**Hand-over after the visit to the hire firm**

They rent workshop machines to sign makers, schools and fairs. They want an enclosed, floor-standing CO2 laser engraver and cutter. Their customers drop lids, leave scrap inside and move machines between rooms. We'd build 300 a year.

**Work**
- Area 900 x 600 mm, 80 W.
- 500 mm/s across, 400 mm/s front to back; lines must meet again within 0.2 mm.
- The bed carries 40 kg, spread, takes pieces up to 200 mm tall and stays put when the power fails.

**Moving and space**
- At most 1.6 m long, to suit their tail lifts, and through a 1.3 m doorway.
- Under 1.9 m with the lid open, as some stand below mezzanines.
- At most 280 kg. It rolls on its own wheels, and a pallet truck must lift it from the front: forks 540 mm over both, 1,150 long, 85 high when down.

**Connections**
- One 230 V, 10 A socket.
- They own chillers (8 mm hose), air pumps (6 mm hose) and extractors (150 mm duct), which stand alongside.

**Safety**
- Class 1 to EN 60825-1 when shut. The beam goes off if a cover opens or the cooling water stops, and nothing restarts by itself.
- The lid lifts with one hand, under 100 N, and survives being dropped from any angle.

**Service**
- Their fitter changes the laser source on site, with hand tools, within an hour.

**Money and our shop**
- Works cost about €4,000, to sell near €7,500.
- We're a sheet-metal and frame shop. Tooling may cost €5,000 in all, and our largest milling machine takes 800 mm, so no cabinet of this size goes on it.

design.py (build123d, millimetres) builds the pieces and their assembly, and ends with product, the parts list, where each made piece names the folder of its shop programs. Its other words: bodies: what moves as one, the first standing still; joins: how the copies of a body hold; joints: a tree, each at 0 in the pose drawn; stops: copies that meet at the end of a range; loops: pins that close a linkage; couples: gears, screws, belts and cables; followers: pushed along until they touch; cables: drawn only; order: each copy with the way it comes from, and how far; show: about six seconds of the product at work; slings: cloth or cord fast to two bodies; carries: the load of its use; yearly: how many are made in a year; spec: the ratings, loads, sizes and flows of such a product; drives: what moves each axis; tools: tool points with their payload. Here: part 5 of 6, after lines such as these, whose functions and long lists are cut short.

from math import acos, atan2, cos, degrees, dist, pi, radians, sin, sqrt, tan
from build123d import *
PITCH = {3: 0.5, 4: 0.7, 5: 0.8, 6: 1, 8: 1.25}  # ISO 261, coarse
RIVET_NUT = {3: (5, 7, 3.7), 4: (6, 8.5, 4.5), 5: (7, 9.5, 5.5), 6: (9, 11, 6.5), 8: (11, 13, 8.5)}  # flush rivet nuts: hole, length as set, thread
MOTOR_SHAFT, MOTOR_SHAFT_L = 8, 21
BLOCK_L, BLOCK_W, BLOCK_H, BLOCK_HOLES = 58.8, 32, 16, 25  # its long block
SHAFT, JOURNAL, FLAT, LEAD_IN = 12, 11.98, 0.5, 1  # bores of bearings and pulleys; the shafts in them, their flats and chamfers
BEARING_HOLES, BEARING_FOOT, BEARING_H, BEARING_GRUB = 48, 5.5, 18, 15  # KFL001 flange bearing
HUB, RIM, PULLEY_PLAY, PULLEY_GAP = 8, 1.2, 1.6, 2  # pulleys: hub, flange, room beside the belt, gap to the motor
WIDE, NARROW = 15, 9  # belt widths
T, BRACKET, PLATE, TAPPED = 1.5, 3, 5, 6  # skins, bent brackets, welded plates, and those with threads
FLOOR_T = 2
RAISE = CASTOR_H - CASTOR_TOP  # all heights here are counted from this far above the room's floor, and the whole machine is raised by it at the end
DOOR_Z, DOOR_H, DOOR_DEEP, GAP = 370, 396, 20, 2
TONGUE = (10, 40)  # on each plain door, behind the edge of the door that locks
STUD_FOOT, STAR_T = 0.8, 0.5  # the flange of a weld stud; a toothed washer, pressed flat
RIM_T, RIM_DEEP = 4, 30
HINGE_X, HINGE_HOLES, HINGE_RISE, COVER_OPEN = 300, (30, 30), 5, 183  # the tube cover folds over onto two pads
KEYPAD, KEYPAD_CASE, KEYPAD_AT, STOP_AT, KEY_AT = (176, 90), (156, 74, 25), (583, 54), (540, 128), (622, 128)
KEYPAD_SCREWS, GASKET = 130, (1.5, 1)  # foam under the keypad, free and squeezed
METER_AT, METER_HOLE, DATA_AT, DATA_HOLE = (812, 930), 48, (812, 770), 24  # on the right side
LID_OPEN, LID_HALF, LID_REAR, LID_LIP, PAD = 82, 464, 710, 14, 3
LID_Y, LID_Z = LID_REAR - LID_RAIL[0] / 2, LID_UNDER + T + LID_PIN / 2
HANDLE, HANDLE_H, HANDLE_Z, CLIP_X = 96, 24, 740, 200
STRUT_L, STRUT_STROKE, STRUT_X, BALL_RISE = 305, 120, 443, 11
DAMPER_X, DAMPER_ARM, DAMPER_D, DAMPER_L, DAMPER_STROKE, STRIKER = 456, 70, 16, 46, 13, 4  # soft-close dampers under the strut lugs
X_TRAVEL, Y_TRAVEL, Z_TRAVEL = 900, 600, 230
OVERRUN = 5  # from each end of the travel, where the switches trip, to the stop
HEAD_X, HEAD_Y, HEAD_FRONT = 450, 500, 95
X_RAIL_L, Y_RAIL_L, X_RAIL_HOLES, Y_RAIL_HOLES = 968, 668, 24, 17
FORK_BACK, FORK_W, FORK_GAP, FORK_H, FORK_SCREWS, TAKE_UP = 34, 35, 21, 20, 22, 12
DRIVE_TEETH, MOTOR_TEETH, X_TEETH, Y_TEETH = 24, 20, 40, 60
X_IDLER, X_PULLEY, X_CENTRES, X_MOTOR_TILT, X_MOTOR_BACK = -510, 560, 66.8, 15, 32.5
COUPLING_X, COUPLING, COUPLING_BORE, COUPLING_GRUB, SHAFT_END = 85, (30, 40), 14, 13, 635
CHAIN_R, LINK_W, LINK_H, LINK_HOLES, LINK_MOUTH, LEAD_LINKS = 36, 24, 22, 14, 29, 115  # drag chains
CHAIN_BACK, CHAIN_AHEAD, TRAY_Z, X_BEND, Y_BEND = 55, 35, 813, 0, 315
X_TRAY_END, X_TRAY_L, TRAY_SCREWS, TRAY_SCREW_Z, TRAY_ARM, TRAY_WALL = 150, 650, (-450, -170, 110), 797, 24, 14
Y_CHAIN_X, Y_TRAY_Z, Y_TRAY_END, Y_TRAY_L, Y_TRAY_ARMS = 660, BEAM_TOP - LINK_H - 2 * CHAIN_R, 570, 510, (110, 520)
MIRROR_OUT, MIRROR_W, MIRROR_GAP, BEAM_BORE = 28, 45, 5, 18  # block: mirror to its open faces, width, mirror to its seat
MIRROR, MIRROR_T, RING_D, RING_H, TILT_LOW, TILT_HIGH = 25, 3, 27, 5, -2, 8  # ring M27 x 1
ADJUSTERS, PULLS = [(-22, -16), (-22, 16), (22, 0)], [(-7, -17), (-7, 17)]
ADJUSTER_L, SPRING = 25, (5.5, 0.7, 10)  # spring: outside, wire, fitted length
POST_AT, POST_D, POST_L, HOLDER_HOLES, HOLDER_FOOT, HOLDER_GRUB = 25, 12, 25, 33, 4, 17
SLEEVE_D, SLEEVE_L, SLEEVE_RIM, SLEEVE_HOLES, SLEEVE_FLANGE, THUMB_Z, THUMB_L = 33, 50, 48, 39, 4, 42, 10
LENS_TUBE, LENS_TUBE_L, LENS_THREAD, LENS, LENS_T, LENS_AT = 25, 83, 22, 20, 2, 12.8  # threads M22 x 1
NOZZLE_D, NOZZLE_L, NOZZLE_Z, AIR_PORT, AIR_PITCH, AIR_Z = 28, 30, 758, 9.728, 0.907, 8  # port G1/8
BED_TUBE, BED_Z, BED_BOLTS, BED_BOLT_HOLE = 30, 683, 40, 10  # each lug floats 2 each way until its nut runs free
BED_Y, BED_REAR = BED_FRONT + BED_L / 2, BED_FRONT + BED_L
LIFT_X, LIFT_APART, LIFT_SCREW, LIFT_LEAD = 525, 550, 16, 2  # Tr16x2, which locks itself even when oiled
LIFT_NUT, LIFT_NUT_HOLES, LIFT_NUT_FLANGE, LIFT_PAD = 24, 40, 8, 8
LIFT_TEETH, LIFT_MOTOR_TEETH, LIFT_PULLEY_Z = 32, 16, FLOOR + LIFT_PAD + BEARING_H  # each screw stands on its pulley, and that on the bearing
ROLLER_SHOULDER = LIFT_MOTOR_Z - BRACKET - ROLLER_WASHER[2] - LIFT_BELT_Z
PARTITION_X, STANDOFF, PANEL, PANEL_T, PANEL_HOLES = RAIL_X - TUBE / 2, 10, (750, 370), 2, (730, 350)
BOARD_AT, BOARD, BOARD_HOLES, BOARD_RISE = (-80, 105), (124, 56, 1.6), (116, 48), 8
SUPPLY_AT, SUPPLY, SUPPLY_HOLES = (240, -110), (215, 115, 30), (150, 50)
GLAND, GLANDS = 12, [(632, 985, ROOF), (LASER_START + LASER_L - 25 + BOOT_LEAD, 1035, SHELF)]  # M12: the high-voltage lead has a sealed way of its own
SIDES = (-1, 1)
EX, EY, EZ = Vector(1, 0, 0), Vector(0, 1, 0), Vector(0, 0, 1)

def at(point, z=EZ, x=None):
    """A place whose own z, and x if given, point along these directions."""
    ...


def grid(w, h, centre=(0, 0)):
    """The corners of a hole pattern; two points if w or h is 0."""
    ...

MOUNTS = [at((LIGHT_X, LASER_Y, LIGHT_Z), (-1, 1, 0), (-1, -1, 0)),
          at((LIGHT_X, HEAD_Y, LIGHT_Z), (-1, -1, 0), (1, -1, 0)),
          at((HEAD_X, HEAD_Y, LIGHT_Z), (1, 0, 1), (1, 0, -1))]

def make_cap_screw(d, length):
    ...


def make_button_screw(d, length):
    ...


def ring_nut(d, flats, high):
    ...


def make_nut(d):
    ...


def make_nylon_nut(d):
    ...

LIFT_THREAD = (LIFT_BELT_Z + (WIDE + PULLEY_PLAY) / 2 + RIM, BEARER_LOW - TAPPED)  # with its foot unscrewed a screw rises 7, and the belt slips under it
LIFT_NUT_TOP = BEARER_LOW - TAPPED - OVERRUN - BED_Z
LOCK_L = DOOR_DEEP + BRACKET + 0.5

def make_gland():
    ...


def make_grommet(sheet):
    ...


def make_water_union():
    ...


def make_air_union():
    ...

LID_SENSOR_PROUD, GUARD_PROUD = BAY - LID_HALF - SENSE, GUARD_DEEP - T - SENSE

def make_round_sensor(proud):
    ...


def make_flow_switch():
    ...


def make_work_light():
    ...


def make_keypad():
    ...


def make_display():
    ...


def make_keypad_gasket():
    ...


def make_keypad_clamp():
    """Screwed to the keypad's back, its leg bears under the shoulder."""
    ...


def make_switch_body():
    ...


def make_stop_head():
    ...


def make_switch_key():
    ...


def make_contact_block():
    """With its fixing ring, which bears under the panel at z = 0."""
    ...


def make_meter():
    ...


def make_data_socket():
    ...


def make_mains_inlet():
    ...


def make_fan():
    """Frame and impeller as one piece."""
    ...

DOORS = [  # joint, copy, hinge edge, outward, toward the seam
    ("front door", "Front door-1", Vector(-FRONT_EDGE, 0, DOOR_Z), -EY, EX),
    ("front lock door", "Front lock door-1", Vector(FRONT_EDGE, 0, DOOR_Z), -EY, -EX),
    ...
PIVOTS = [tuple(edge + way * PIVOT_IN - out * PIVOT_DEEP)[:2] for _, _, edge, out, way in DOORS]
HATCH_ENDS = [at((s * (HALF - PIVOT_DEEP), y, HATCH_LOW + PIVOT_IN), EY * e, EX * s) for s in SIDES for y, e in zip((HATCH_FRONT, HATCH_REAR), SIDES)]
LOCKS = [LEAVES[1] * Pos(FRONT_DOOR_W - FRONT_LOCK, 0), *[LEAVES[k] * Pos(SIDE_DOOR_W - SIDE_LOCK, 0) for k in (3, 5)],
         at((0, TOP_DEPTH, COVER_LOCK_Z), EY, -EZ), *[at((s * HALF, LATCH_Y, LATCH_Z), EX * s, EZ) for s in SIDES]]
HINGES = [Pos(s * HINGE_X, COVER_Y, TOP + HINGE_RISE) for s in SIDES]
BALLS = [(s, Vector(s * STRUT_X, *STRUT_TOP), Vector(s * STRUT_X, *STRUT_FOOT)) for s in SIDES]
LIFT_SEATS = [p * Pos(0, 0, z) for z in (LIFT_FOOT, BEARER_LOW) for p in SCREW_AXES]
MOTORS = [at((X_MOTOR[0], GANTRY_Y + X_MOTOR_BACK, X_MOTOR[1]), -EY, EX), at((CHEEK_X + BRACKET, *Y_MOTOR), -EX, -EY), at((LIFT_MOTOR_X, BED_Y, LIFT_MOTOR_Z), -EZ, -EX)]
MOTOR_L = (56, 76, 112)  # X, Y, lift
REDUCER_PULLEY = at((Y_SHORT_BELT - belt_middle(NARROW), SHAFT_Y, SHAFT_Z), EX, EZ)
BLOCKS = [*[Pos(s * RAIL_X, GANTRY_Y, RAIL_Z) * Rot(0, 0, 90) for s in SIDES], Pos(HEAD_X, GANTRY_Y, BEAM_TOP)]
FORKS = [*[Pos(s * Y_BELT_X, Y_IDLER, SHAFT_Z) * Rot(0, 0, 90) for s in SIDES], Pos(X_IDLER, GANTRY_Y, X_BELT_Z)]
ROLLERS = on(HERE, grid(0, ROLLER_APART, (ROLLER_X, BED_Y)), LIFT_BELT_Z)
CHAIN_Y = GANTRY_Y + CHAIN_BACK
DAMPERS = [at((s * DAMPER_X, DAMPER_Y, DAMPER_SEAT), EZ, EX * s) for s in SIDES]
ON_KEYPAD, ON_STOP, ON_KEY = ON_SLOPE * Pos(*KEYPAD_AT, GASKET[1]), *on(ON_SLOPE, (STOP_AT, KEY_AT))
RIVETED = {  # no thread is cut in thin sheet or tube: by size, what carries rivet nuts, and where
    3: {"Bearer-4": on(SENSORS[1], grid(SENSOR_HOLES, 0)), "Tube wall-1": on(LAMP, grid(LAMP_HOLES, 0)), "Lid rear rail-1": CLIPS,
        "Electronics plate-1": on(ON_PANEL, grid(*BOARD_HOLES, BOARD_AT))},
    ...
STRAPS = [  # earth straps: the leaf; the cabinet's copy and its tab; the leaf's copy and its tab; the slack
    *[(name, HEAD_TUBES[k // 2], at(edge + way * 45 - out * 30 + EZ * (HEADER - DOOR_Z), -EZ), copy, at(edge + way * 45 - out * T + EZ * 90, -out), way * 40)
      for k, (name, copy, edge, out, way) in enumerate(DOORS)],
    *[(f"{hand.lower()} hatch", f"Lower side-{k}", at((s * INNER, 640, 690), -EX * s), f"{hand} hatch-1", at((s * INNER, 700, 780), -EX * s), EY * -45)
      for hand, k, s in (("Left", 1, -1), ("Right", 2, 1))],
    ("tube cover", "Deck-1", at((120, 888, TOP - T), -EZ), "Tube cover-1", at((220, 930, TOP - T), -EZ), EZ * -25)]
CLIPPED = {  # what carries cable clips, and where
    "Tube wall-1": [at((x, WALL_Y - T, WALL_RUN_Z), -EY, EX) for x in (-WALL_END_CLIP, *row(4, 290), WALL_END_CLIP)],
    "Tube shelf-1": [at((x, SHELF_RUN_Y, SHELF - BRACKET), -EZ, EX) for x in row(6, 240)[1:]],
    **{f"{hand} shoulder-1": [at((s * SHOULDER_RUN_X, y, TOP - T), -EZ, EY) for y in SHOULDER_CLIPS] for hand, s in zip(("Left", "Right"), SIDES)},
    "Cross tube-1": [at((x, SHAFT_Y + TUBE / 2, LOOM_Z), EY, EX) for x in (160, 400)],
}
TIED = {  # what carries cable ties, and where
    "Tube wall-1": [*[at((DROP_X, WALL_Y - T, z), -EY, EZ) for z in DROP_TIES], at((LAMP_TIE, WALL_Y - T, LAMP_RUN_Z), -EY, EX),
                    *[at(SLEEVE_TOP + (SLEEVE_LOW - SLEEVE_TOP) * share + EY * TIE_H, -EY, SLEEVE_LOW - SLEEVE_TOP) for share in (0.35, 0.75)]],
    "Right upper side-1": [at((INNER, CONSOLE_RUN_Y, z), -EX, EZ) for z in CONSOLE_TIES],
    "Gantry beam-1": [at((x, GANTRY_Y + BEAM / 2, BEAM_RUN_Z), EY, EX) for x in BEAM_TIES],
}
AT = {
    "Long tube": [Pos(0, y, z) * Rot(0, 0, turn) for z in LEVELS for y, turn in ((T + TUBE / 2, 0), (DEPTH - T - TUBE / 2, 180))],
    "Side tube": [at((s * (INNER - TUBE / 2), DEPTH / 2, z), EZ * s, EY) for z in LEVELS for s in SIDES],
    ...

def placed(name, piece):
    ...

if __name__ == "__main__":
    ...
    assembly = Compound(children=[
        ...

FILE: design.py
        *placed("Keypad gasket", make_keypad_gasket()),  # Keypad gasket
        *placed("Keypad", make_keypad()),  # Keypad
        *placed("Display", make_display()),  # Display
        *placed("Keypad clamp", make_keypad_clamp()),  # Keypad clamp
        *placed("Keypad screw", make_cap_screw(4, 8)),  # Keypad screw
        *placed("Stop body", make_switch_body()),  # Stop body
        *placed("Stop head", make_stop_head()),  # Stop head
        *placed("Stop contacts", make_contact_block()),  # Stop contacts
        *placed("Key switch", make_switch_body()),  # Key switch
        *placed("Switch key", make_switch_key()),  # Switch key
        *placed("Key contacts", make_contact_block()),  # Key contacts
        *placed("Lid sensor", make_round_sensor(LID_SENSOR_PROUD)),  # Lid sensor
        *placed("Guard sensor", make_round_sensor(GUARD_PROUD)),  # Guard sensor
        *placed("Work light", make_work_light()),  # Work light
        *placed("Light screw", make_button_screw(3, 10)),  # Light screw
        *placed("Meter", make_meter()),  # Meter
        *placed("Meter nut", ring_nut(METER_HOLE, 55, 5)),  # Meter nut
        *placed("Data socket", make_data_socket()),  # Data socket
        *placed("Socket nut", ring_nut(DATA_HOLE, 30, 5)),  # Socket nut
        *placed("Mains inlet", make_mains_inlet()),  # Mains inlet
        *placed("Inlet screw", make_button_screw(3, 8)),  # Inlet screw
        *placed("Inlet nut", make_nylon_nut(3)),  # Inlet nut
        *placed("Fan", make_fan()),  # Fan
        *placed("Fan screw", make_button_screw(4, 30)),  # Fan screw
        *placed("Fan nut", make_nut(4)),  # Fan nut
        *placed("Water union", make_water_union()),  # Water union
        *placed("Air union", make_air_union()),  # Air union
        *placed("Union nut", ring_nut(14, 19, 5)),  # Union nut
        *placed("Flow switch", make_flow_switch()),  # Flow switch
        *placed("Flow switch screw", make_button_screw(4, 10)),  # Flow switch screw
        *placed("Shelf grommet", make_grommet(BRACKET)),  # Shelf grommet
        *placed("Partition grommet", make_grommet(FLOOR_T)),  # Partition grommet
        *placed("Gland", make_gland()),  # Gland
        *placed("Gland nut", ring_nut(GLAND, 17, 5)),  # Gland nut
    ])


# ---------------------------------------------------------------- product
def of(name, *numbers):
    """The names of a piece's copies: all, or those numbered."""
    return [f"{name}-{k}" for k in numbers or range(1, len(AT[name]) + 1)]


def every(*names):
    return [copy for name in names for copy in of(name)]


def part_of(name, k, parts):
    """The k-th of so many equal shares of a piece's copies."""
    share = len(AT[name]) // parts
    return of(name)[(k - 1) * share:k * share]

CARRIED_BY = {  # rivet nuts, weld studs and earth tabs
    **{nut: host for d, seats in RIVETED.items() for nut, host in zip(of(f"Rivet nut M{d}"), [host for host in seats for _ in seats[host]])},
    **dict(zip(of("Weld stud"), ["Left hatch-1", "Right hatch-1", "Side tube-2"])),
    **dict(zip(of("Earth tab"), [*[strap[1] for strap in STRAPS], *[strap[3] for strap in STRAPS], "Lid rear rail-1"]))}


def set_in(*hosts):
    return [copy for copy, host in CARRIED_BY.items() if host in hosts]


def thread(male, d, start, end, pitch=None):
    """Between two points, or two stations on z."""
    start, end = (list(p) if isinstance(p, tuple) else [0, 0, p] for p in (start, end))
    return {"male": male, "d": d, "pitch": pitch or PITCH[d], "from": start, "to": end}


def tapped(d, points, start, end):
    return [thread(False, d, (*p, start), (*p, end)) for p in points]


def made(material, finish, *names, **more):
    return {name: {"folder": name.lower().replace(" ", "_"), "material": material, "finish": finish, **more} for name in names}


def standard(size, *names):
    return {name: {"bought": size} for name in names}


def bought(name, material, finish, grams, *threads, **more):
    return {"bought": name, "material": material, "finish": finish, "grams": grams, **({"threads": list(threads)} if threads else {}), **more}


def bought_pulley(pitch, teeth, width, bore, grams):
    grub_hole = thread(False, 4, (bore / 2 + 4, 0, HUB / 2), (bore / 2, 0, HUB / 2))
    return bought(f"timing pulley HTD {pitch}M, {teeth} teeth, {width} mm belt, bore {bore}", "aluminium 6061", "aluminium", grams, grub_hole)


def bought_belt(name, grams):
    return bought(f"timing belt HTD {name}", "rubber", "black rubber", grams)


BLACK, RED, ANODISED = "#1d2026 paint", "#d8202f paint", "#1b1c20 anodised"
DC01, S235, ALLOY, PROFILE = "steel DC01", "mild steel S235", "aluminium 6061-T6", "aluminium 6063-T6"
CASTOR_UNIT, BRAKE_UNIT = (f"swivel castor{brake}, 100 x 40 polyurethane, 125 high, plate 100 x 85, heavy fork, 200 kg" for brake in ("", " with brake"))
LOCK_UNIT, LATCH_UNIT = "cam lock 19 x 23.5, cam 40", "flush quarter-turn latch 84 x 28 with key lock, cam 40"
HINGE_UNIT, STRUT_UNIT = "steel butt hinge 50 x 45 x 2", "gas spring 6/15, stroke 120, length 305, 250 N, damped both ways, ball sockets"
SCREW_UNIT, BEARING_UNIT = "lead screw Tr16x2 with 12 mm journals and flanged bronze nut", "flange bearing unit KFL001, bore 12"
ROLLER_UNIT, IDLER_UNIT = "belt tension roller 30 x 18 on two ball bearings, M8", "toothed idler HTD 3M, 24 teeth, on two ball bearings, bore 6"
CHAIN_UNIT = "drag chain 18 x 19, bend radius 36, with end links"
STEP_UNIT = "stepped timing pulley HTD 3M, 40 and 24 teeth, on two ball bearings, M8"
X_UNIT, Y_UNIT, Z_UNIT = (f"NEMA 23 stepper motor, {length} long, D shaft 8, {torque} N m, 24 V 2.8 A" for length, torque in zip(MOTOR_L, (1.2, 1.9, 3)))
X_GUIDE, Y_GUIDE = (f"profile rail and carriage miniature 15, long, {length} long, 6.37 kN" for length in (X_RAIL_L, Y_RAIL_L))
LASER_UNIT, KEYPAD_UNIT = "sealed CO2 laser tube 80 x 1250, 80 W, water-cooled", "laser controller keypad with display, 5 V"
STOP_UNIT, KEY_UNIT = "emergency stop button 22 mm, 40 mm head, twist release, 2 NC, 230 V 6 A", "key switch 22 mm, off, on and sprung start, 2 NO, 230 V 6 A"
DAMPER_UNIT = "hydraulic soft-close damper M16 x 1.5 with return spring, stroke 13, 1200 N, 15 J"

PIECES = {
    **made(S235, BLACK, "Long tube", "Side tube", "Bearer", "Post", "Cross tube", "Skid", "Idler plate", "Shaft plate", "Lift pad", "Lift plate",
           "Limit strip", "Shoulder rim", "Strut boss", "Tube shelf", "Port strip", "Hatch lug", "Keeper", "Exhaust duct", "Mullion", "Bed long tube", "Bed side tube",
           "Comb", "Bed flag", "Nut lug", "Lift motor bracket", "Reducer cheek", "Reducer motor cheek", "X drive bracket", "X idler bracket",
           "Damper lug", "Guard tab", "Tube stand"),
    **made(S235, "blackened steel", "Rail seat"),
    **made(DC01, BLACK, "Floor", "Front panel", "Lower side", "Left upper side", "Right upper side", "Left shoulder", "Right shoulder", "Rear panel", "Left rear wing",
           "Right rear wing", "Deck", "Tube wall", "Partition", "Y chain tray", "Port cover", "Tube cover", "Funnel", "Funnel front", "Funnel rear", "Clean out cover",
           "X chain tray", "Tray bracket", "Chain bracket", "Keypad clamp", "Blade stop", "Bay roof", "Bay filler", "Service cover", "Home flag", "Drain hood"),
    **made(DC01, RED, "Front door", "Front lock door", "Side door", "Side lock door", "Door tongue", "Left hatch", "Right hatch", "Lid skin", "Lid cheek", "Lid rear rail"),
    **made(S235, RED, "Lid side rail", "Lid crease rail", "Lid slope rail", "Strut lug"),
    **made("steel C45", "zinc steel", "Lid pin"),
    **made("steel C45", "ground steel", "Half shaft", "Reducer shaft"),
    **made(PROFILE, "anodised aluminium", "Gantry beam"),
    **made(PROFILE, ANODISED, "Blade"),
    **made(PROFILE, ANODISED, "Mirror block", threads=[thread(False, 6, (0, -MIRROR_W / 2, -POST_AT), (0, 8.5 - MIRROR_W / 2, -POST_AT))]),
    **made(ALLOY, ANODISED, "End plate", "Carriage plate", "Idler fork", "Belt clamp", "Post holder", "Head sleeve"),
    **made(ALLOY, ANODISED, "Mirror plate", threads=[thread(False, RING_D, TILT_HIGH, MIRROR_T - 0.5, 1), *tapped(4, ADJUSTERS, TILT_HIGH, TILT_LOW)]),
    **made(ALLOY, ANODISED, "Mirror ring", threads=[thread(True, RING_D, 0, RING_H, 1)]),
    **made(ALLOY, ANODISED, "Lens ring", threads=[thread(True, LENS_THREAD, 0, RING_H, 1)]),
    **made(ALLOY, ANODISED, "Lens tube", threads=[thread(False, LENS_THREAD, 0, LENS_AT - 1.5, 1)]),
    **made(ALLOY, ANODISED, "Nozzle", threads=[thread(True, LENS_THREAD, 2, 6, 1)]),
    **made("stainless steel 303", "stainless steel", "Mirror post", threads=[thread(True, 6, 2, 7)]),
    **made("stainless steel 304", "stainless steel", "Mirror spring"),
    **made("acetal (POM)", "black plastic", "Tube saddle", "Tube cap"),
    **made("acrylic", "clear", "Main window", "Narrow window"),
    **made("galvanised steel DX51D", "zinc steel", "Electronics plate", "Supply carrier"),
    **made("FR4", "green plastic", "Interlock board"),

    # screws, set screws and plain nuts of the drives, the gantry, the head, the fan and the lid's hinge are set with medium thread locker
    **standard("ISO4762 M3x8", "Block screw"),
    **standard("ISO4762 M3x10", "Y rail screw", "X rail screw", "Clamp screw"),
    **standard("ISO4762 M3x20", "Sleeve screw"),
    **standard("ISO4762 M3x25", "Sensor screw"),
    **standard("ISO4762 M3x30", "Spring screw"),
    **standard("ISO4762 M4x8", "Chain bracket screw", "Keypad screw"),
    **standard("ISO4762 M4x14", "Holder screw"),
    **standard("ISO4762 M5x8", "Plate screw"),
    **standard("ISO4762 M5x12", "Lift bracket screw", "Funnel screw", "Cheek screw", "Bracket screw"),
    **standard("ISO4762 M5x14", "Beam bolt", "Stand screw"),
    **standard("ISO4762 M5x16", "Motor screw", "Mullion screw"),
    **standard("ISO4762 M5x35", "Tube cap screw", "Saddle screw"),
    **standard("ISO4762 M6x12", "Bearing screw"),
    **standard("ISO4762 M6x14", "Cheek bolt"),
    **standard("ISO4762 M6x20", "Bed bolt"),
    **standard("ISO4762 M8x16", "Axle screw"),
    **standard("ISO4017 M5x25", "Tension screw"),
    **standard("ISO4017 M6x14", "Foot bearing screw"),
    **standard("ISO4017 M8x16", "Castor screw"),
    **standard("ISO7380 M3x6", "Board screw"),
    **standard("ISO7380 M3x8", "Inlet screw", "Flag screw"),
    **standard("ISO7380 M3x10", "Clip screw", "Light screw"),
    **standard("ISO7380 M4x6", "Port screw", "Supply screw", "Tray screw", "Lanyard screw"),
    **standard("ISO7380 M4x8", "Handle screw"),
    **standard("ISO7380 M4x10", "Window screw", "Hinge screw", "Chain end screw", "Device screw", "Flow switch screw", "Service screw"),
    **standard("ISO7380 M4x30", "Fan screw"),
    **standard("ISO7380 M5x12", "Lift nut screw"),
    **standard("ISO7380 M5x16", "Seat bolt"),
    **standard("ISO7380 M6x10", "Pin end screw"),
    **standard("ISO7380 M6x12", "Lid pin screw"),
    **standard("ISO7380 M6x35", "Idler screw"),
    **standard("ISO4026 M4x4", "Bearing grub", "Motor grub", "Pulley grub", "Coupling grub", "Pointer grub", "Post grub"),
    **standard("ISO4026 M4x8", "Seat jack"),
    **standard("ISO4032 M4", "Fan nut", "Buffer nut"),
    **standard("ISO4032 M5", "Tension nut"),
    **standard("ISO4032 M6", "Cheek nut"),
    **standard("ISO10511 M3", "Inlet nut"),
    **standard("ISO10511 M4", "Chain end nut", "Magnet nut", "Stud nut"),
    **standard("ISO7040 M5", "Motor nut", "Saddle nut"),
    **standard("DIN1587 M4", "Window nut"),
    **standard("ISO7089 M4", "Window washer", "Holder washer"),
    **standard("ISO7089 M5", "Stand washer"),
    **standard("FOOT 10x3", "Lid pad", "Cover pad"),

    **{f"Rivet nut M{d}": bought(f"flush rivet nut M{d}, knurled", "zinc steel", "zinc steel", grams, thread(False, d, threaded - length, -length))
       for (d, (_, length, threaded)), grams in zip(RIVET_NUT.items(), (0.7, 1.1, 1.5, 3.2, 4.6))},
    **{f"{kind} {part}": bought(unit, material, finish, grams) for kind, unit, pedal in (("Castor", CASTOR_UNIT, 0), ("Brake castor", BRAKE_UNIT, 50))
       for part, material, finish, grams in (("plate", "zinc steel", "zinc steel", 200), ("fork", "zinc steel", "blackened steel", 240 + pedal),
                                             ("wheel", "polyurethane", "#5e2f33 plastic", 280))},
    "Earth tab": bought("stud-welded earth tab 6.3", "steel", "copper", 1),
    "Cable clip": bought("self-adhesive cable clip 19 x 19", "PA6", "black plastic", 1),
    "Cable tie": bought("self-adhesive tie mount 19 x 19 with cable tie 3.6", "PA6", "black plastic", 1),
    "Pin washer": bought("large washer M6, 18 x 1.6", "zinc steel", "zinc steel", 3),
    "Bed washer": bought("heavy washer DIN 7349 M6, 17 x 3", "zinc steel", "zinc steel", 4.5),
    "Roller washer": bought("large washer M8, 24 x 2", "zinc steel", "zinc steel", 6),
    **{name: bought("pack of shim washers 5.3 x 15, from 0.05 thick, as many as fit", "zinc steel", "zinc steel", 2.4) for name in ("Mullion shim", "Seat shim")},
    "Earth washer": bought("toothed lock washer M4, 8 x 0.5", "spring steel", "zinc steel", 0.15),
    "Weld stud": bought("weld stud M4 x 10", "steel", "copper", 1, thread(True, 4, STUD_FOOT, 10)),
    "Lanyard": bought("wire rope lanyard 2 with two eyelets M4, 600 N", "steel wire rope", "black plastic", 6, flexible=True),
    "Sill seal": bought("self-adhesive silicone foam strip 6 x 4, flame-retardant", "foam", "black rubber", 5),
    "Damper body": bought(DAMPER_UNIT, "steel", "blackened steel", 48, thread(True, DAMPER_D, 0, -DAMPER_L, 1.5)),
    "Damper rod": bought(DAMPER_UNIT, "steel", "blackened steel", 9),
    "Damper nut": bought("thin nut M16 x 1.5, 19 across", "steel", "blackened steel", 4, thread(False, DAMPER_D, 0, 5, 1.5)),
    "Door pin": bought("spring pin ISO 8752 6 x 50", "spring steel", "blackened steel", 7),
    "Hatch pin": bought("spring pin ISO 8752 6 x 16", "spring steel", "blackened steel", 2),
    "Door washer": bought("nylon washer 6.4 x 12 x 1.6", "PA6", "black plastic", 0.2),
    "Door magnet": bought("pot magnet 16 x 18.5 with M4 stud, 20 N", "zinc steel", "zinc steel", 27, thread(True, 4, 0, -8)),
    "Lock barrel": bought(LOCK_UNIT, "zinc die-cast", "chrome", 26, thread(True, 19, 0, -LOCK_L, 1)),
    "Lock plug": bought(LOCK_UNIT, "zinc die-cast", "chrome", 17),
    "Lock cam": bought(LOCK_UNIT, "zinc steel", "zinc steel", 11),
    "Latch barrel": bought(LATCH_UNIT, "zinc die-cast", "chrome", 52, thread(True, 19, 0, -LOCK_L, 1)),
    "Latch plug": bought(LATCH_UNIT, "zinc die-cast", "chrome", 17),
    "Latch cam": bought(LATCH_UNIT, "zinc steel", "zinc steel", 11),
    "Lock nut": bought("panel nut M19 x 1", "zinc steel", "zinc steel", 3, thread(False, 19, 0, 3, 1)),
    "Fixed leaf": bought(HINGE_UNIT, "steel", BLACK, 26),
    "Moving leaf": bought(HINGE_UNIT, "steel", BLACK, 18),
    "Handle": bought("bow handle 96 x 8, M4", "steel", "chrome", 50, *tapped(4, grid(HANDLE, 0), 0, 10)),
    "Lid clip": bought("lamp clip 16, nylon", "PA6", "white plastic", 1),
    "Lid label": bought("self-adhesive warning label 120 x 40: hold the lid until it stays up", "PVC", "#f2c21b plastic", 2),
    "Lid bush": bought("flanged bush 12 x 14 x 5, bronze", "phosphor bronze", "bronze", 3),
    "Strut tube": bought(STRUT_UNIT, "mild steel S235", "black paint", 80),
    "Strut rod": bought(STRUT_UNIT, "steel C35", "chrome", 45),
    "Ball stud": bought(STRUT_UNIT, "zinc steel", "zinc steel", 6, thread(True, 6, 0, -8)),
    "Lift screw": bought(SCREW_UNIT, "steel C45", "bright steel", 640, thread(True, LIFT_SCREW, *LIFT_THREAD, LIFT_LEAD)),
    "Lift nut": bought(SCREW_UNIT, "bronze", "bronze", 140, thread(False, LIFT_SCREW, -18, LIFT_NUT_TOP, LIFT_LEAD), *tapped(5, grid(0, LIFT_NUT_HOLES), 0, -LIFT_NUT_FLANGE)),
    "Bearing housing": bought(BEARING_UNIT, "zinc die-cast", "zinc steel", 50),
    "Bearing ring": bought(BEARING_UNIT, "bearing steel", "ground steel", 28, thread(False, 4, (SHAFT / 2 + 4, 0, BEARING_GRUB), (SHAFT / 2, 0, BEARING_GRUB))),
    "Tension roller": bought(ROLLER_UNIT, "aluminium 6061", "aluminium", 35),
    "Roller axle": bought(ROLLER_UNIT, "bearing steel", "ground steel", 17, thread(False, 8, ROLLER_SHOULDER, -10)),
    "Idler": bought(IDLER_UNIT, "aluminium 6061", "aluminium", 16),
    "Idler bearing": bought(IDLER_UNIT, "bearing steel", "ground steel", 14),
    "X step pulley": bought(STEP_UNIT, "aluminium 6061", "aluminium", 50),
    "X pulley axle": bought(STEP_UNIT, "bearing steel", "ground steel", 24, thread(False, 8, X_MOTOR_BACK - BRACKET, -FORK_GAP / 2)),
    "X motor": bought(X_UNIT, "laminated steel", "black paint", 520),
    "X rotor": bought(X_UNIT, "steel", "ground steel", 180),
    "Y motor": bought(Y_UNIT, "laminated steel", "black paint", 760),
    "Y rotor": bought(Y_UNIT, "steel", "ground steel", 290),
    "Lift motor": bought(Z_UNIT, "laminated steel", "black paint", 1120),
    "Lift rotor": bought(Z_UNIT, "steel", "ground steel", 480),
    "Motor pulley": bought_pulley(3, MOTOR_TEETH, NARROW, MOTOR_SHAFT, 11),
    "Reducer pulley": bought_pulley(3, Y_TEETH, NARROW, SHAFT, 88),
    "Y pulley": bought_pulley(3, DRIVE_TEETH, WIDE, SHAFT, 18),
    "Lift pulley": bought_pulley(5, LIFT_TEETH, WIDE, SHAFT, 95),
    "Lift motor pulley": bought_pulley(5, LIFT_MOTOR_TEETH, WIDE, MOTOR_SHAFT, 22),
    "X belt": bought_belt("3M, 15 wide, open, cut to 2212", 80),
    "Y belt": bought_belt("3M, 15 wide, open, cut to 1577", 57),
    "X motor belt": bought_belt("3M, 9 wide, endless, 225 long", 5),
    "Y motor belt": bought_belt("3M, 9 wide, endless, 300 long", 7),
    "Lift belt": bought_belt("5M, 15 wide, endless, 3650 long", 200),
    "Coupling": bought("jaw coupling 30 x 40, bores 12", "aluminium 6061", "aluminium", 65,
                       *[thread(False, 4, (COUPLING[0] / 2, 0, s * COUPLING_GRUB), (SHAFT / 2, 0, s * COUPLING_GRUB)) for s in SIDES]),
    "X rail": bought(X_GUIDE, "bearing steel", "ground steel", 1015),
    "X block": bought(X_GUIDE, "bearing steel", "ground steel", 92, *tapped(3, grid(BLOCK_HOLES, BLOCK_HOLES), BLOCK_H, BLOCK_H - 4.5)),
    "Y rail": bought(Y_GUIDE, "bearing steel", "ground steel", 697),
    "Y block": bought(Y_GUIDE, "bearing steel", "ground steel", 92, *tapped(3, grid(BLOCK_HOLES, BLOCK_HOLES), BLOCK_H, BLOCK_H - 4.5)),
    "Buffer": bought("rubber buffer 15 x 15 with M4 stud", "rubber on steel", "black rubber", 5, thread(True, 4, 0, -6)),
    "Chain end": bought(CHAIN_UNIT, "PA6", "black plastic", 6),
    "Chain bend": bought(CHAIN_UNIT, "PA6", "black plastic", 25),
    "Thumb screw": bought("knurled thumb screw M4 x 10, brass", "brass", "brass", 6, thread(True, 4, 0, -THUMB_L)),
    "Adjuster": bought("knurled thumb screw M4 x 25, brass", "brass", "brass", 8, thread(True, 4, 0, -ADJUSTER_L)),
    "Adjuster nut": bought("knurled lock nut M4, brass", "brass", "brass", 3, thread(False, 4, 0, 7)),
    "Mirror": bought("molybdenum laser mirror 25 x 3", "molybdenum", "chrome", 15),
    "Lens": bought("zinc selenide lens 20, focal length 50.8", "zinc selenide glass", "clear", 4),
    "Air elbow": bought("push-in elbow G1/8 for 6 mm hose", "PBT and brass", "black plastic", 12, thread(True, AIR_PORT, 0, -5, AIR_PITCH)),
    "Pointer": bought("red pointer diode 5 V 5 mW with clamp ring 25", "aluminium 6061", ANODISED, 22, thread(False, 4, (0, -LENS_TUBE / 2 - 4, 0), (0, -LENS_TUBE / 2, 0))),
    "Laser tube": bought(LASER_UNIT, "glass", "clear", 2600),
    "Electrode": bought(LASER_UNIT, "stainless steel", "stainless steel", 130),
    "Anode boot": bought("silicone insulating boot 34 with skirt, 50 kV", "silicone", "red rubber", 65),
    "Tube pad": bought("self-adhesive EPDM foam strip 20 x 4.5, wound once", "foam", "black rubber", 4),
    "Keypad gasket": bought("self-adhesive foam gasket of the keypad, 1.5 thick", "foam", "black rubber", 1),
    "Plate standoff": bought("hexagon standoff M5 x 10, male and female", "brass", "nickel", 4, thread(True, 5, 0, -10), thread(False, 5, STANDOFF, 2)),
    "Board standoff": bought("hexagon standoff M3 x 8, male and female", "brass", "nickel", 1.5, thread(True, 3, 0, -8), thread(False, 3, BOARD_RISE, 2)),
    "Controller": bought("DSP laser motion controller, 4 axes, 24 V 1 A", "steel and FR4", "grey paint", 650),
    "Driver": bought("two-phase stepper driver 20 to 50 V, 4.2 A", "aluminium and FR4", "black paint", 280),
    "Power supply": bought("enclosed power supply 230 V to 24 V 350 W, 14.6 A, 215 x 115 x 30", "aluminium", "aluminium", 760, *tapped(4, grid(*SUPPLY_HOLES), 0, 5.5)),
    "Laser supply": bought("CO2 laser power supply 230 V 550 W, 35 kV 25 mA, with fan", "aluminium", "aluminium", 2400),
    "Trunking": bought("slotted cable trunking 40 x 40", "PVC", "grey plastic", 140),
    "DIN rail": bought("DIN rail 35 x 7.5", "zinc steel", "zinc steel", 75),
    "Breaker": bought("circuit breaker, 2 poles, 230 V C10", "PA6", "white plastic", 220),
    "Contactor": bought("contactor, 4 poles, 9 A, coil 230 V", "PA6", "grey plastic", 330),
    "Terminals": bought("row of ten rail terminals, 2.5 mm2", "PA6", "grey plastic", 90),
    "Fuse terminals": bought("row of seven rail terminals with fuses 5 x 20, 24 V: 3 x 4 A, 2 A, 1 A, 2 x 0.5 A", "PA6", "black plastic", 110),
    "Earth terminals": bought("row of five earth terminals, 2.5 mm2, clamped to the rail", "PA6", "green plastic", 70),
    "Earth tag": bought("ring terminal M4, earth", "copper", "tin", 1),
    "Keypad": bought(KEYPAD_UNIT, "ABS", "#dfe6ec plastic", 300, *tapped(4, grid(KEYPAD_SCREWS, 0), -KEYPAD_CASE[2], 10 - KEYPAD_CASE[2])),
    "Display": bought(KEYPAD_UNIT, "glass", "#27406e plastic", 20),
    "Stop body": bought(STOP_UNIT, "PA6", "black plastic", 14, thread(True, 22, 0, -14, 1.5)),
    "Stop head": bought(STOP_UNIT, "PA6", "red plastic", 14),
    "Stop contacts": bought(STOP_UNIT, "PA6", "grey plastic", 32, thread(False, 22, 0, -14, 1.5)),
    "Key switch": bought(KEY_UNIT, "zinc die-cast", "chrome", 40, thread(True, 22, 0, -14, 1.5)),
    "Switch key": bought(KEY_UNIT, "brass", "nickel", 20),
    "Key contacts": bought(KEY_UNIT, "PA6", "grey plastic", 25, thread(False, 22, 0, -14, 1.5)),
    "Sensor": bought("inductive proximity switch 18 x 18, range 4, NPN, 24 V", "PBT", "black plastic", 30),
    **{name: bought("flush inductive proximity switch M12 with lock nut, range 4, PNP, 24 V", "brass", "nickel", 30, thread(True, 12, 0, proud + RIM_T, 1))
       for name, proud in (("Lid sensor", LID_SENSOR_PROUD), ("Guard sensor", GUARD_PROUD))},
    "Work light": bought("LED light bar 600, 24 V 8 W", "aluminium and PC", "white plastic", 140),
    "Meter": bought("panel milliammeter 30 mA", "ABS", "white plastic", 70, thread(True, METER_HOLE, 0, -20, 1.5)),
    "Meter nut": bought("panel nut M48 x 1.5", "PA6", "black plastic", 5, thread(False, METER_HOLE, 0, 5, 1.5)),
    "Data socket": bought("panel socket USB B, M24", "PA6", "black plastic", 15, thread(True, DATA_HOLE, 0, -20, 1.5)),
    "Socket nut": bought("panel nut M24 x 1.5", "PA6", "black plastic", 2, thread(False, DATA_HOLE, 0, 5, 1.5)),
    "Mains inlet": bought("IEC inlet C14 with two-pole switch and fuse, 250 V 10 A", "PA6", "black plastic", 35),
    "Fan": bought("fan 92 x 25, 24 V 3 W", "PBT", "black plastic", 90),
    "Air union": bought("push-in bulkhead union M14 for 6 mm hose", "brass", "nickel", 25, thread(True, 14, 0, -15, 1.5)),
    "Water union": bought("bulkhead hose union M14, barbs 8", "brass", "brass", 30, thread(True, 14, 0, -9, 1.5)),
    "Union nut": bought("panel nut M14 x 1.5", "brass", "brass", 6, thread(False, 14, 0, 5, 1.5)),
    "Flow switch": bought("water flow switch 24 V, barbs 8", "PP", "white plastic", 45),
    "Shelf grommet": bought("rubber grommet 14 for a 20 hole in 3 mm sheet", "rubber", "black rubber", 2),
    "Partition grommet": bought("rubber grommet 14 for a 20 hole in 2 mm sheet", "rubber", "black rubber", 2),
    "Gland": bought("cable gland M12 x 1.5 for 3 to 6.5, sealed", "PA6", "black plastic", 4, thread(True, GLAND, 0, -8, 1.5)),
    "Gland nut": bought("panel nut M12 x 1.5", "PA6", "black plastic", 1, thread(False, GLAND, 0, 5, 1.5)),
}

MOUNT_PIECES = ("Mirror block", "Mirror plate", "Mirror", "Mirror ring", "Adjuster", "Adjuster nut", "Mirror spring", "Spring screw")
LOCKED = {"front lock": "front lock door", "left lock": "left lock door", "right lock": "right lock door", "cover lock": "tube cover",
          "left latch": "left hatch", "right latch": "right hatch"}
BODIES = {
    "cabinet": of("Long tube"),
    "gantry": [*every("Gantry beam", "End plate", "Y block", "Beam bolt", "Bracket screw", "X rail", "X rail screw", "X drive bracket", "X idler bracket", "X pulley axle", "X belt",
                      "X motor belt", "X motor", "X chain tray", "Tray screw"), *of("Tray bracket")[2:], *of("Chain end nut")[2:6], *set_in("X idler bracket-1"),
               *of("Block screw")[:8], *of("Belt clamp")[:4], *of("Clamp screw")[:8], *of("Buffer", 5, 6), *of("Motor screw")[:4], *of("Motor nut")[:4], "Axle screw-3",
               "Idler fork-3", "Idler bearing-3", "Idler screw-3", *of("Tension screw", 5, 6), *of("Tension nut", 5, 6), *of("Chain end", 2, 3), *of("Chain end screw")[2:6],
               "Sensor-1", *of("Sensor screw", 1, 2), *[c for n in MOUNT_PIECES for c in part_of(n, 2, 3)], "Mirror post-2", "Post holder-2", "Post grub-2", *of("Holder screw", 3, 4),
               *of("Holder washer", 3, 4), "Home flag-1", *of("Flag screw", 1, 2), *of("Cable tie")[-2:]],
    "head": [*every("Carriage plate", "X block", "Chain bracket", "Chain bracket screw", "Head sleeve", "Sleeve screw", "Lens tube", "Lens", "Lens ring", "Nozzle",
                    "Air elbow", "Pointer", "Pointer grub"),
             *of("Block screw")[8:], *of("Belt clamp")[4:], *of("Clamp screw")[8:], "Chain end-4", *of("Chain end screw", 7, 8), *of("Chain end nut", 7, 8), "Thumb screw-3",
             *[c for n in MOUNT_PIECES for c in part_of(n, 3, 3)], "Home flag-2", *of("Flag screw", 3, 4)],
    "bed": [*every("Bed long tube", "Bed side tube", "Comb", "Blade", "Blade stop", "Bed flag", "Nut lug", "Bed washer", "Bed bolt", "Lift nut", "Lift nut screw"), *set_in(*of("Bed side tube"))],
    "lid": [*every("Lid skin", "Lid cheek", "Lid rear rail", "Lid side rail", "Lid crease rail", "Lid slope rail", "Strut lug", "Main window", "Narrow window", "Window screw",
                   "Window washer", "Window nut", "Lid label", "Lid clip", "Clip screw", "Lid pin", "Lid pin screw", "Pin washer", "Pin end screw"),
            "Handle-1", *of("Handle screw", 1, 2), *of("Ball stud", 1, 3), *set_in("Lid rear rail-1")],
    "y chain bend": ["Chain bend-1"],
    "x chain bend": ["Chain bend-2"],
    "x pulley": ["X step pulley-1"],
    "x rotor": ["X rotor-1", "Motor pulley-1", "Motor grub-1"],
    "cross shaft": [*every("Reducer shaft", "Half shaft", "Coupling", "Coupling grub", "Reducer pulley", "Y pulley"), *of("Bearing ring")[8:], *of("Bearing grub")[8:], *of("Pulley grub")[4:]],
    "y rotor": ["Y rotor-1", "Motor pulley-2", "Motor grub-2"],
    "lift rotor": ["Lift rotor-1", "Lift motor pulley-1", "Motor grub-3"],
    **{f"idler {k}": of("Idler", k) for k in (1, 2, 3)},
    **{f"lift screw {k}": [*of("Lift screw", k), *of("Lift pulley", k), *of("Pulley grub", k), *of("Bearing ring", k, k + 4), *of("Bearing grub", k, k + 4)] for k in (1, 2, 3, 4)},
    **{f"roller {k}": of("Tension roller", k) for k in (1, 2)},
    **{f"damper {k}": of("Damper rod", k) for k in (1, 2)},
    **{f"strut {part} {k}": of(f"Strut {part}", k) for part in ("tube", "rod") for k in (1, 2)},
    **{f"castor {part} {k}": [copy] for part in ("fork", "wheel") for k, copy in enumerate(every(f"Castor {part}", f"Brake castor {part}"), 1)},
    **{leaf: [copy, *set_in(copy)] for leaf, _, _, copy, _, _ in STRAPS},
    **{lock: [plug, cam] for lock, plug, cam in zip(LOCKED, every("Lock plug", "Latch plug"), every("Lock cam", "Latch cam"))},
    "stop button": ["Stop head-1"],
    "key": ["Switch key-1"],
}
for leaf, barrel, nut in zip(LOCKED.values(), every("Lock barrel", "Latch barrel"), of("Lock nut")):
    BODIES[leaf] += [barrel, nut]
for (leaf, *_), tongue in zip(DOORS[::2], of("Door tongue")):
    BODIES[leaf].append(tongue)
BODIES["tube cover"] += [*of("Moving leaf"), *of("Hinge screw")[4:], "Handle-2", *of("Handle screw", 3, 4)]
BODIES["left hatch"].append("Stud nut-1")
BODIES["right hatch"].append("Stud nut-2")


def to_all(these, those, how="weld"):
    return [[a, b, how] for a in these for b in those]


def in_pairs(these, those, how="weld"):
    return [[a, b, how] for a, b in zip(these, those)]


SHOULDERS, UPPER_SIDES, WINGS = every("Left shoulder", "Right shoulder"), every("Left upper side", "Right upper side"), every("Left rear wing", "Right rear wing")
JOINS = [
    # frame: MIG fillets
    *to_all([*of("Side tube", 1, 2), *of("Bearer", 1, 2), *of("Skid"), "Floor-1"], of("Long tube", 1, 2)),
    *to_all(["Floor-1"], of("Side tube", 1, 2)),
    *to_all(of("Side tube", 3, 4), of("Long tube", 3, 4)),
    *in_pairs(of("Post") * 3, [*of("Long tube", 1, 2, 1, 2, 3, 4, 3, 4), *of("Bearer", 3, 3, 4, 4)]),
    *in_pairs([*of("Cross tube", 1, 1), *every("Idler plate", "Shaft plate")], of("Bearer", 3, 4) * 3),
    *in_pairs(every("Lift pad", "Lift plate"), of("Bearer", 2, 1, 1, 2, 4, 3, 3, 4)),
    ["Limit strip-1", "Cross tube-1", "weld"],
    # skins: stitch welds inside, seams welded and dressed outside
    *to_all(["Partition-1"], [*of("Post", 3, 4), "Floor-1"]),
    *to_all(["Bay roof-1"], ["Partition-1", "Side tube-4", *of("Long tube", 3, 4)]),
    *in_pairs(of("Bay filler") * 2, [*of("Post", 3, 4), *of("Long tube", 1, 2)]),
    *to_all(["Front panel-1"], [*of("Long tube", 1, 3), *of("Lower side"), *SHOULDERS]),
    *to_all(["Rear panel-1"], [*of("Long tube", 2, 4), *WINGS, "Exhaust duct-1", "Tube shelf-1", *of("Drain hood")]),
    *in_pairs(of("Lower side") * 4, [*of("Side tube"), *UPPER_SIDES, *WINGS]),
    *in_pairs(UPPER_SIDES * 2, [*SHOULDERS, *WINGS]),
    *to_all(["Tube shelf-1", "Tube wall-1"], UPPER_SIDES),
    *to_all(["Tube wall-1"], ["Tube shelf-1", "Deck-1"]),
    *to_all(["Tube shelf-1"], WINGS),
    *to_all(["Deck-1", "Tube wall-1"], [*SHOULDERS, *of("Shoulder rim")]),
    *in_pairs(of("Shoulder rim") * 3, [*SHOULDERS, *every("Strut boss", "Damper lug")]),
    *in_pairs(every("Port strip", "Hatch lug"), sorted(UPPER_SIDES * 2) * 2),
    *in_pairs(of("Keeper"), ["Tube shelf-1", *SHOULDERS]),
    *in_pairs(of("Guard tab"), [*SHOULDERS, "Tube shelf-1"]),
    *to_all(of("Tray bracket", 1, 2), ["Y chain tray-1", "Lower side-2"]),
    *to_all(of("Tray bracket")[2:], ["X chain tray-1"]),
    *to_all(["Funnel-1"], ["Funnel front-1", "Funnel rear-1"]),
    *to_all(["Lid skin-1"], every("Lid cheek", "Lid rear rail", "Lid side rail", "Lid crease rail", "Lid slope rail")),
    *to_all(of("Lid side rail"), ["Lid rear rail-1", "Lid crease rail-1"]),
    *to_all(of("Lid cheek"), ["Lid rear rail-1"]),
    *in_pairs(of("Strut lug"), of("Lid side rail")),
    *to_all(of("Bed long tube"), of("Bed side tube")),
    *in_pairs(every("Comb", "Blade stop", "Bed flag"), of("Bed long tube", 1, 2, 1, 2, 2)),
    *in_pairs(of("Door tongue"), every("Front door", "Side door")),
    *to_all(of("Blade"), of("Comb"), "rests"),
    *in_pairs(of("Door pin"), [*of("Long tube", 1, 1), *of("Side tube", 1, 1, 2, 2), *of("Long tube", 3, 3), *of("Side tube", 3, 3, 4, 4)], "press"),
    *[[copy, host, "weld" if copy in every("Earth tab", "Weld stud") else "crimp"] for copy, host in CARRIED_BY.items()],
    *in_pairs(of("Hatch pin"), of("Hatch lug"), "press"),
    *in_pairs(of("Lid bush"), of("Shoulder rim"), "press"),
    *to_all(every("Electrode", "Tube pad"), ["Laser tube-1"], "glue"),
    *in_pairs(of("Tube cap"), of("Tube pad"), "clamp"),
    *to_all(["Anode boot-1"], ["Electrode-2", "Laser tube-1"], "glue"),
    ["Keypad gasket-1", "Keypad-1", "glue"],
    ["Lid label-1", "Lid skin-1", "glue"],
    *to_all(every("Lid pad", "Sill seal"), ["Front panel-1"], "glue"),
    *to_all(of("Cover pad"), ["Deck-1"], "glue"),
    *in_pairs(every("Cable clip", "Cable tie"), [host for host, places in (*CLIPPED.items(), *TIED.items()) for _ in places], "glue"),
    *to_all(every("Breaker", "Contactor", "Terminals", "Fuse terminals", "Earth terminals"), ["DIN rail-1"], "snap"),
]


def joint(kind, name, carrier, place, moves=None, **more):
    """A joint on the z axis of a place; it moves the body of its own name."""
    frame = Plane(Pos(0, 0, RAISE) * place)
    return {"name": name, "type": kind, "on": carrier, "moves": moves or name, "at": list(frame.origin), "axis": list(frame.z_dir), **more}


DOOR_OPEN, HATCH_OPEN = 115, 90
OPENED_BY = {leaf: {"after": {lock: 90}} for lock, leaf in LOCKED.items()}
OPENED_BY |= {f"{side} door": {"after": {f"{side} lock": 90, f"{side} lock door": 90}} for side in ("front", "left", "right")}
X_RANGE = [-X_TRAVEL / 2 - OVERRUN - HEAD_X, X_TRAVEL / 2 + OVERRUN - HEAD_X]
Y_RANGE = [HEAD_FRONT - OVERRUN - HEAD_Y, HEAD_FRONT + Y_TRAVEL + OVERRUN - HEAD_Y]
Z_RANGE = [-Z_TRAVEL - OVERRUN, OVERRUN]
JOINTS = [
    joint("slide", "Y", "cabinet", at(BLOCKS[1].position, EY), "gantry", range=Y_RANGE),
    joint("slide", "X", "gantry", at(BLOCKS[2].position, EX), "head", range=X_RANGE),
    joint("slide", "Z", "cabinet", Pos(0, BED_Y, BED_Z), "bed", range=Z_RANGE),
    # gas holds the lid from 35 degrees up, and it takes 75 N at the handle to lift; let go lower, it falls with 18 J at most
    # onto the dampers, which take 29 J: they meet it 115 above the sill, have slowed it at 55, and let it creep shut
    joint("hinge", "lid", "cabinet", at((0, LID_Y, LID_Z), EX), range=[0, LID_OPEN], holds_by=["Strut rod-1", "Strut tube-1"]),
    *[joint("slide", f"damper {k}", "cabinet", p, range=[-DAMPER_STROKE, 0]) for k, p in enumerate(DAMPERS, 1)],
    joint("slide", "y chain bend", "cabinet", at((Y_CHAIN_X, Y_BEND + LEAD_LINKS / 2, Y_TRAY_Z + TRAY_WALL / 2), EY), range=[end / 2 for end in Y_RANGE], lifts_off=True),
    joint("slide", "x chain bend", "gantry", at((X_BEND + LEAD_LINKS / 2, CHAIN_Y, TRAY_Z + TRAY_WALL / 2), EX), range=[end / 2 for end in X_RANGE], lifts_off=True),
    joint("hinge", "x pulley", "gantry", AT["X step pulley"][0]),
    joint("hinge", "x rotor", "gantry", MOTORS[0]),
    joint("hinge", "cross shaft", "cabinet", REDUCER_PULLEY),
    joint("hinge", "y rotor", "cabinet", MOTORS[1]),
    joint("hinge", "lift rotor", "cabinet", MOTORS[2]),
    *[joint("hinge", f"idler {k}", body, AT["Idler"][k - 1]) for k, body in enumerate(("cabinet", "cabinet", "gantry"), 1)],
    *[joint("hinge", f"lift screw {k}", "cabinet", p) for k, p in enumerate(LIFT_SEATS[:4], 1)],
    *[joint("hinge", f"roller {k}", "cabinet", p) for k, p in enumerate(ROLLERS, 1)],
    *[joint("hinge", f"strut tube {k}", "lid", at(top, EX)) for k, (_, top, _) in enumerate(BALLS, 1)],
    *[joint("slide", f"strut rod {k}", f"strut tube {k}", p, range=[0, STRUT_STROKE]) for k, p in enumerate(AT["Strut rod"], 1)],
    *[joint("hinge", name, "cabinet", at((*pivot, DOOR_Z), way.cross(out)), range=[0, DOOR_OPEN], **OPENED_BY[name]) for (name, _, _, out, way), pivot in zip(DOORS, PIVOTS)],
    *[joint("hinge", name, "cabinet", HATCH_ENDS[k], range=[0, HATCH_OPEN], holds_by="hand", **OPENED_BY[name]) for name, k in (("left hatch", 0), ("right hatch", 3))],
    joint("hinge", "tube cover", "cabinet", at(HINGES[0].position, EX), range=[0, COVER_OPEN], **OPENED_BY["tube cover"]),
    *[joint("hinge", lock, leaf, p, range=[0, 90]) for (lock, leaf), p in zip(LOCKED.items(), LOCKS)],
    joint("slide", "stop button", "cabinet", ON_STOP, range=[-5, 0]),  # it latches when pushed, and a twist frees it
    joint("hinge", "key", "cabinet", ON_KEY, range=[0, 90]),
    *[joint("hinge", f"castor fork {k}", "cabinet", p) for k, p in enumerate(AT["Castor fork"] + AT["Brake castor fork"], 1)],
    *[joint("hinge", f"castor wheel {k}", f"castor fork {k}", p) for k, p in enumerate(AT["Castor wheel"] + AT["Brake castor wheel"], 1)],
]
BELT_TURN = 360 / (3 * DRIVE_TEETH)  # degrees of a drive pulley to a mm of belt
COUPLES = [
    {"follows": "x pulley", "drive": "X", "ratio": -BELT_TURN, "between": ["X step pulley-1", "Belt clamp-5"], "belt": "X belt-1"},
    {"follows": "x rotor", "drive": "x pulley", "between": ["Motor pulley-1", "X step pulley-1"], "belt": "X motor belt-1"},
    {"follows": "idler 3", "drive": "x pulley", "between": ["Idler-3", "X step pulley-1"], "belt": "X belt-1"},
    {"follows": "cross shaft", "drive": "Y", "ratio": -BELT_TURN, "between": ["Y pulley-1", "Belt clamp-1"], "belt": "Y belt-1"},
    {"follows": "y rotor", "drive": "cross shaft", "between": ["Motor pulley-2", "Reducer pulley-1"], "belt": "Y motor belt-1"},
    *[{"follows": f"idler {k}", "drive": "cross shaft", "between": [f"Idler-{k}", f"Y pulley-{k}"], "belt": f"Y belt-{k}"} for k in (1, 2)],
    *[{"follows": f"lift screw {k}", "drive": "Z", "ratio": -360 / LIFT_LEAD, "between": [f"Lift screw-{k}", f"Lift nut-{k}"], "unit": True} for k in (1, 2, 3, 4)],
    *[{"follows": f"{axis.lower()} chain bend", "drive": axis, "ratio": 0.5, "cable": True} for axis in "YX"],  # the chain's own links push and pull it
    {"follows": "lift rotor", "drive": "lift screw 1", "between": ["Lift motor pulley-1", "Lift pulley-1"], "belt": "Lift belt-1"},
    *[{"follows": f"roller {k}", "drive": "lift screw 1", "between": [f"Tension roller-{k}", "Lift pulley-1"], "belt": "Lift belt-1", "crossed": True} for k in (1, 2)],
]
STOPS = [
    {"joint": "X", "at": X_RANGE[0], "between": ["X block-1", "Buffer-5"]},
    {"joint": "X", "at": X_RANGE[1], "between": ["X block-1", "Buffer-6"]},
    {"joint": "Y", "at": Y_RANGE[0], "between": ["Y block-1", "Buffer-1"]},
    {"joint": "Y", "at": Y_RANGE[1], "between": ["Y block-1", "Buffer-2"]},
    {"joint": "Z", "at": Z_RANGE[0], "between": ["Bed side tube-1", "Buffer-7"]},
    {"joint": "Z", "at": Z_RANGE[1], "between": ["Lift nut-1", "Lift plate-1"]},
    {"joint": "lid", "at": 0, "between": ["Strut rod-1", "Strut tube-1"]},
    {"joint": "lid", "at": LID_OPEN, "between": ["Lid skin-1", "Lid pad-1"]},
    {"joint": "tube cover", "at": COVER_OPEN, "between": ["Tube cover-1", "Cover pad-1"]},
]


# ---------------------------------------------------------------- order of assembly
def place_of(copy):
    name, _, number = copy.rpartition("-")
    return AT[name][int(number) - 1]


def put(copies, *moves):
    """Brought in backward along moves, which lead from the place outward."""
    return {"put": [copies] if isinstance(copies, str) else list(copies), **({"path": [list(m) for m in moves]} if moves else {})}


def along_z(copies, travel=30, *moves):
    """Screws, nuts and the like, each along its own z and then along moves: one step for each direction."""
    ways = {}
    for copy in copies:
        ways.setdefault(tuple(round(v * travel, 4) + 0.0 for v in Plane(place_of(copy)).z_dir), []).append(copy)
    return [put(group, way, *moves) for way, group in ways.items()]


def built(name, steps, *moves):
    return [{"group": name, "steps": steps}, put("@" + name, *moves)]


def fitted(*hosts, travel=30):
    """The rivet nuts, weld studs and earth tabs of these copies."""
    return [step for host in hosts for step in along_z(set_in(host), travel)]


def belted(*copies):
    """Open belts are threaded; endless ones are laid on slack, before their second wheel or wall is fixed."""
    return {"put": list(copies), "in_place": "threaded"}

def motor_steps(k, name, pulley):
    shaft = Plane(MOTORS[k - 1]).z_dir
    return [*built(f"{name} motor with pulley", [put([f"{name} motor-1", f"{name} rotor-1"]), put(pulley, shaft * 30), *along_z(of("Motor grub", k))], shaft * -40),
            *along_z(part_of("Motor screw", k, 3), 130), *along_z(part_of("Motor nut", k, 3), 10)]


def fork_steps(k, *moves):
    ahead = Plane(FORKS[k - 1]).x_dir
    steps = [put(of("Idler fork", k)), put([f"Idler-{k}", f"Idler bearing-{k}"], ahead * 40), *along_z(of("Idler screw", k), 40)]
    return [*along_z(part_of("Tension screw", k, 3), 27, EZ * 50, EY * 100), *along_z(part_of("Tension nut", k, 3), 30, EZ * 50),
            *built(f"tensioner {k}", steps, ahead * 12, *moves)]


def mount_steps(k):
    share = {name: part_of(name, k, 3) for name in MOUNT_PIECES}
    plate = [put(share["Mirror plate"]), *[step for name in ("Mirror", "Mirror ring", "Adjuster nut", "Adjuster") for step in along_z(share[name], 40)]]
    return [put(share["Mirror block"]), *built(f"mirror plate {k}", plate, Plane(MOUNTS[k - 1]).z_dir * 30), *along_z(share["Mirror spring"]), *along_z(share["Spring screw"], 45)]


def post_steps(k, *moves):
    return [put(of("Post holder", k), EZ * 30), *along_z(part_of("Holder washer", k, 2)), *along_z(part_of("Holder screw", k, 2), 40, *moves),
            *built(f"mirror mount {k}", [*mount_steps(k), *along_z(of("Mirror post", k), -20)], EZ * 24, *moves), *along_z(of("Post grub", k), 10)]


def lock_steps(k, leaf, leaf_moves, *cam_moves, more=()):
    """The leaf gets its lock on the bench."""
    barrel, plug, cam = (every(f"Lock {part}", f"Latch {part}")[k - 1] for part in ("barrel", "plug", "cam"))
    return [*built(f"leaf with lock {k}", [put(leaf), *fitted(leaf), *more, *along_z([barrel, plug]), *along_z(of("Lock nut", k), -30)], *leaf_moves), *along_z([cam], -10, *cam_moves)]


def door_steps(k, width):
    """The door with the lock comes first; the other is tucked behind it by its tongue, and swung in."""
    name, copy, edge, out, way = DOORS[2 * k - 2]
    group, hung = built(name, [put(copy), put(f"Door tongue-{k}", way * 30), *fitted(copy)], way * -9 + out * 0.5, out * 40)
    swing = {"at": list(edge + way * (width + TONGUE[0]) - out * DOOR_DEEP), "axis": list(out.cross(way)), "angle": 4}
    return [*lock_steps(k, DOORS[2 * k - 1][1], [out * 30], way * -200, out * 120), group, {**hung, "turn": swing}]


def saddle_steps(k):
    feet, heads, nuts = (part_of("Stand washer", k + j, 6) for j in (0, 2, 4))
    steps = [put(of("Tube saddle", k)), put(part_of("Tube stand", k, 2), EX * -30), *along_z(heads), *along_z(part_of("Saddle screw", k, 2), 40),
             *along_z(nuts), *along_z(part_of("Saddle nut", k, 2))]
    return [*built(f"tube mount {k}", steps, EZ * 5, EY * 30, EZ * 200), *along_z(feet), *along_z(part_of("Stand screw", k, 2))]


def rail_steps(name, k, rails, way):
    """The block is pushed aside for the screws that lie under it."""
    block = f"{name} block-{k}"
    screws = part_of(f"{name} rail screw", k, rails)
    hidden = [s for s in screws if (place_of(s).position - place_of(block).position).length < BLOCK_L / 2 + 5]
    return [put([f"{name} rail-{k}", block], EZ * 30, way * 40), *along_z([s for s in screws if s not in hidden]), {**put(hidden, EZ * 30), "aside": {block: list(way * 100)}}]


def both(copies, travel, *more):
    """The left one from the left and the right one from the right."""
    return [put(copy, EX * s * travel, *more) for copy, s in zip(copies, SIDES)]
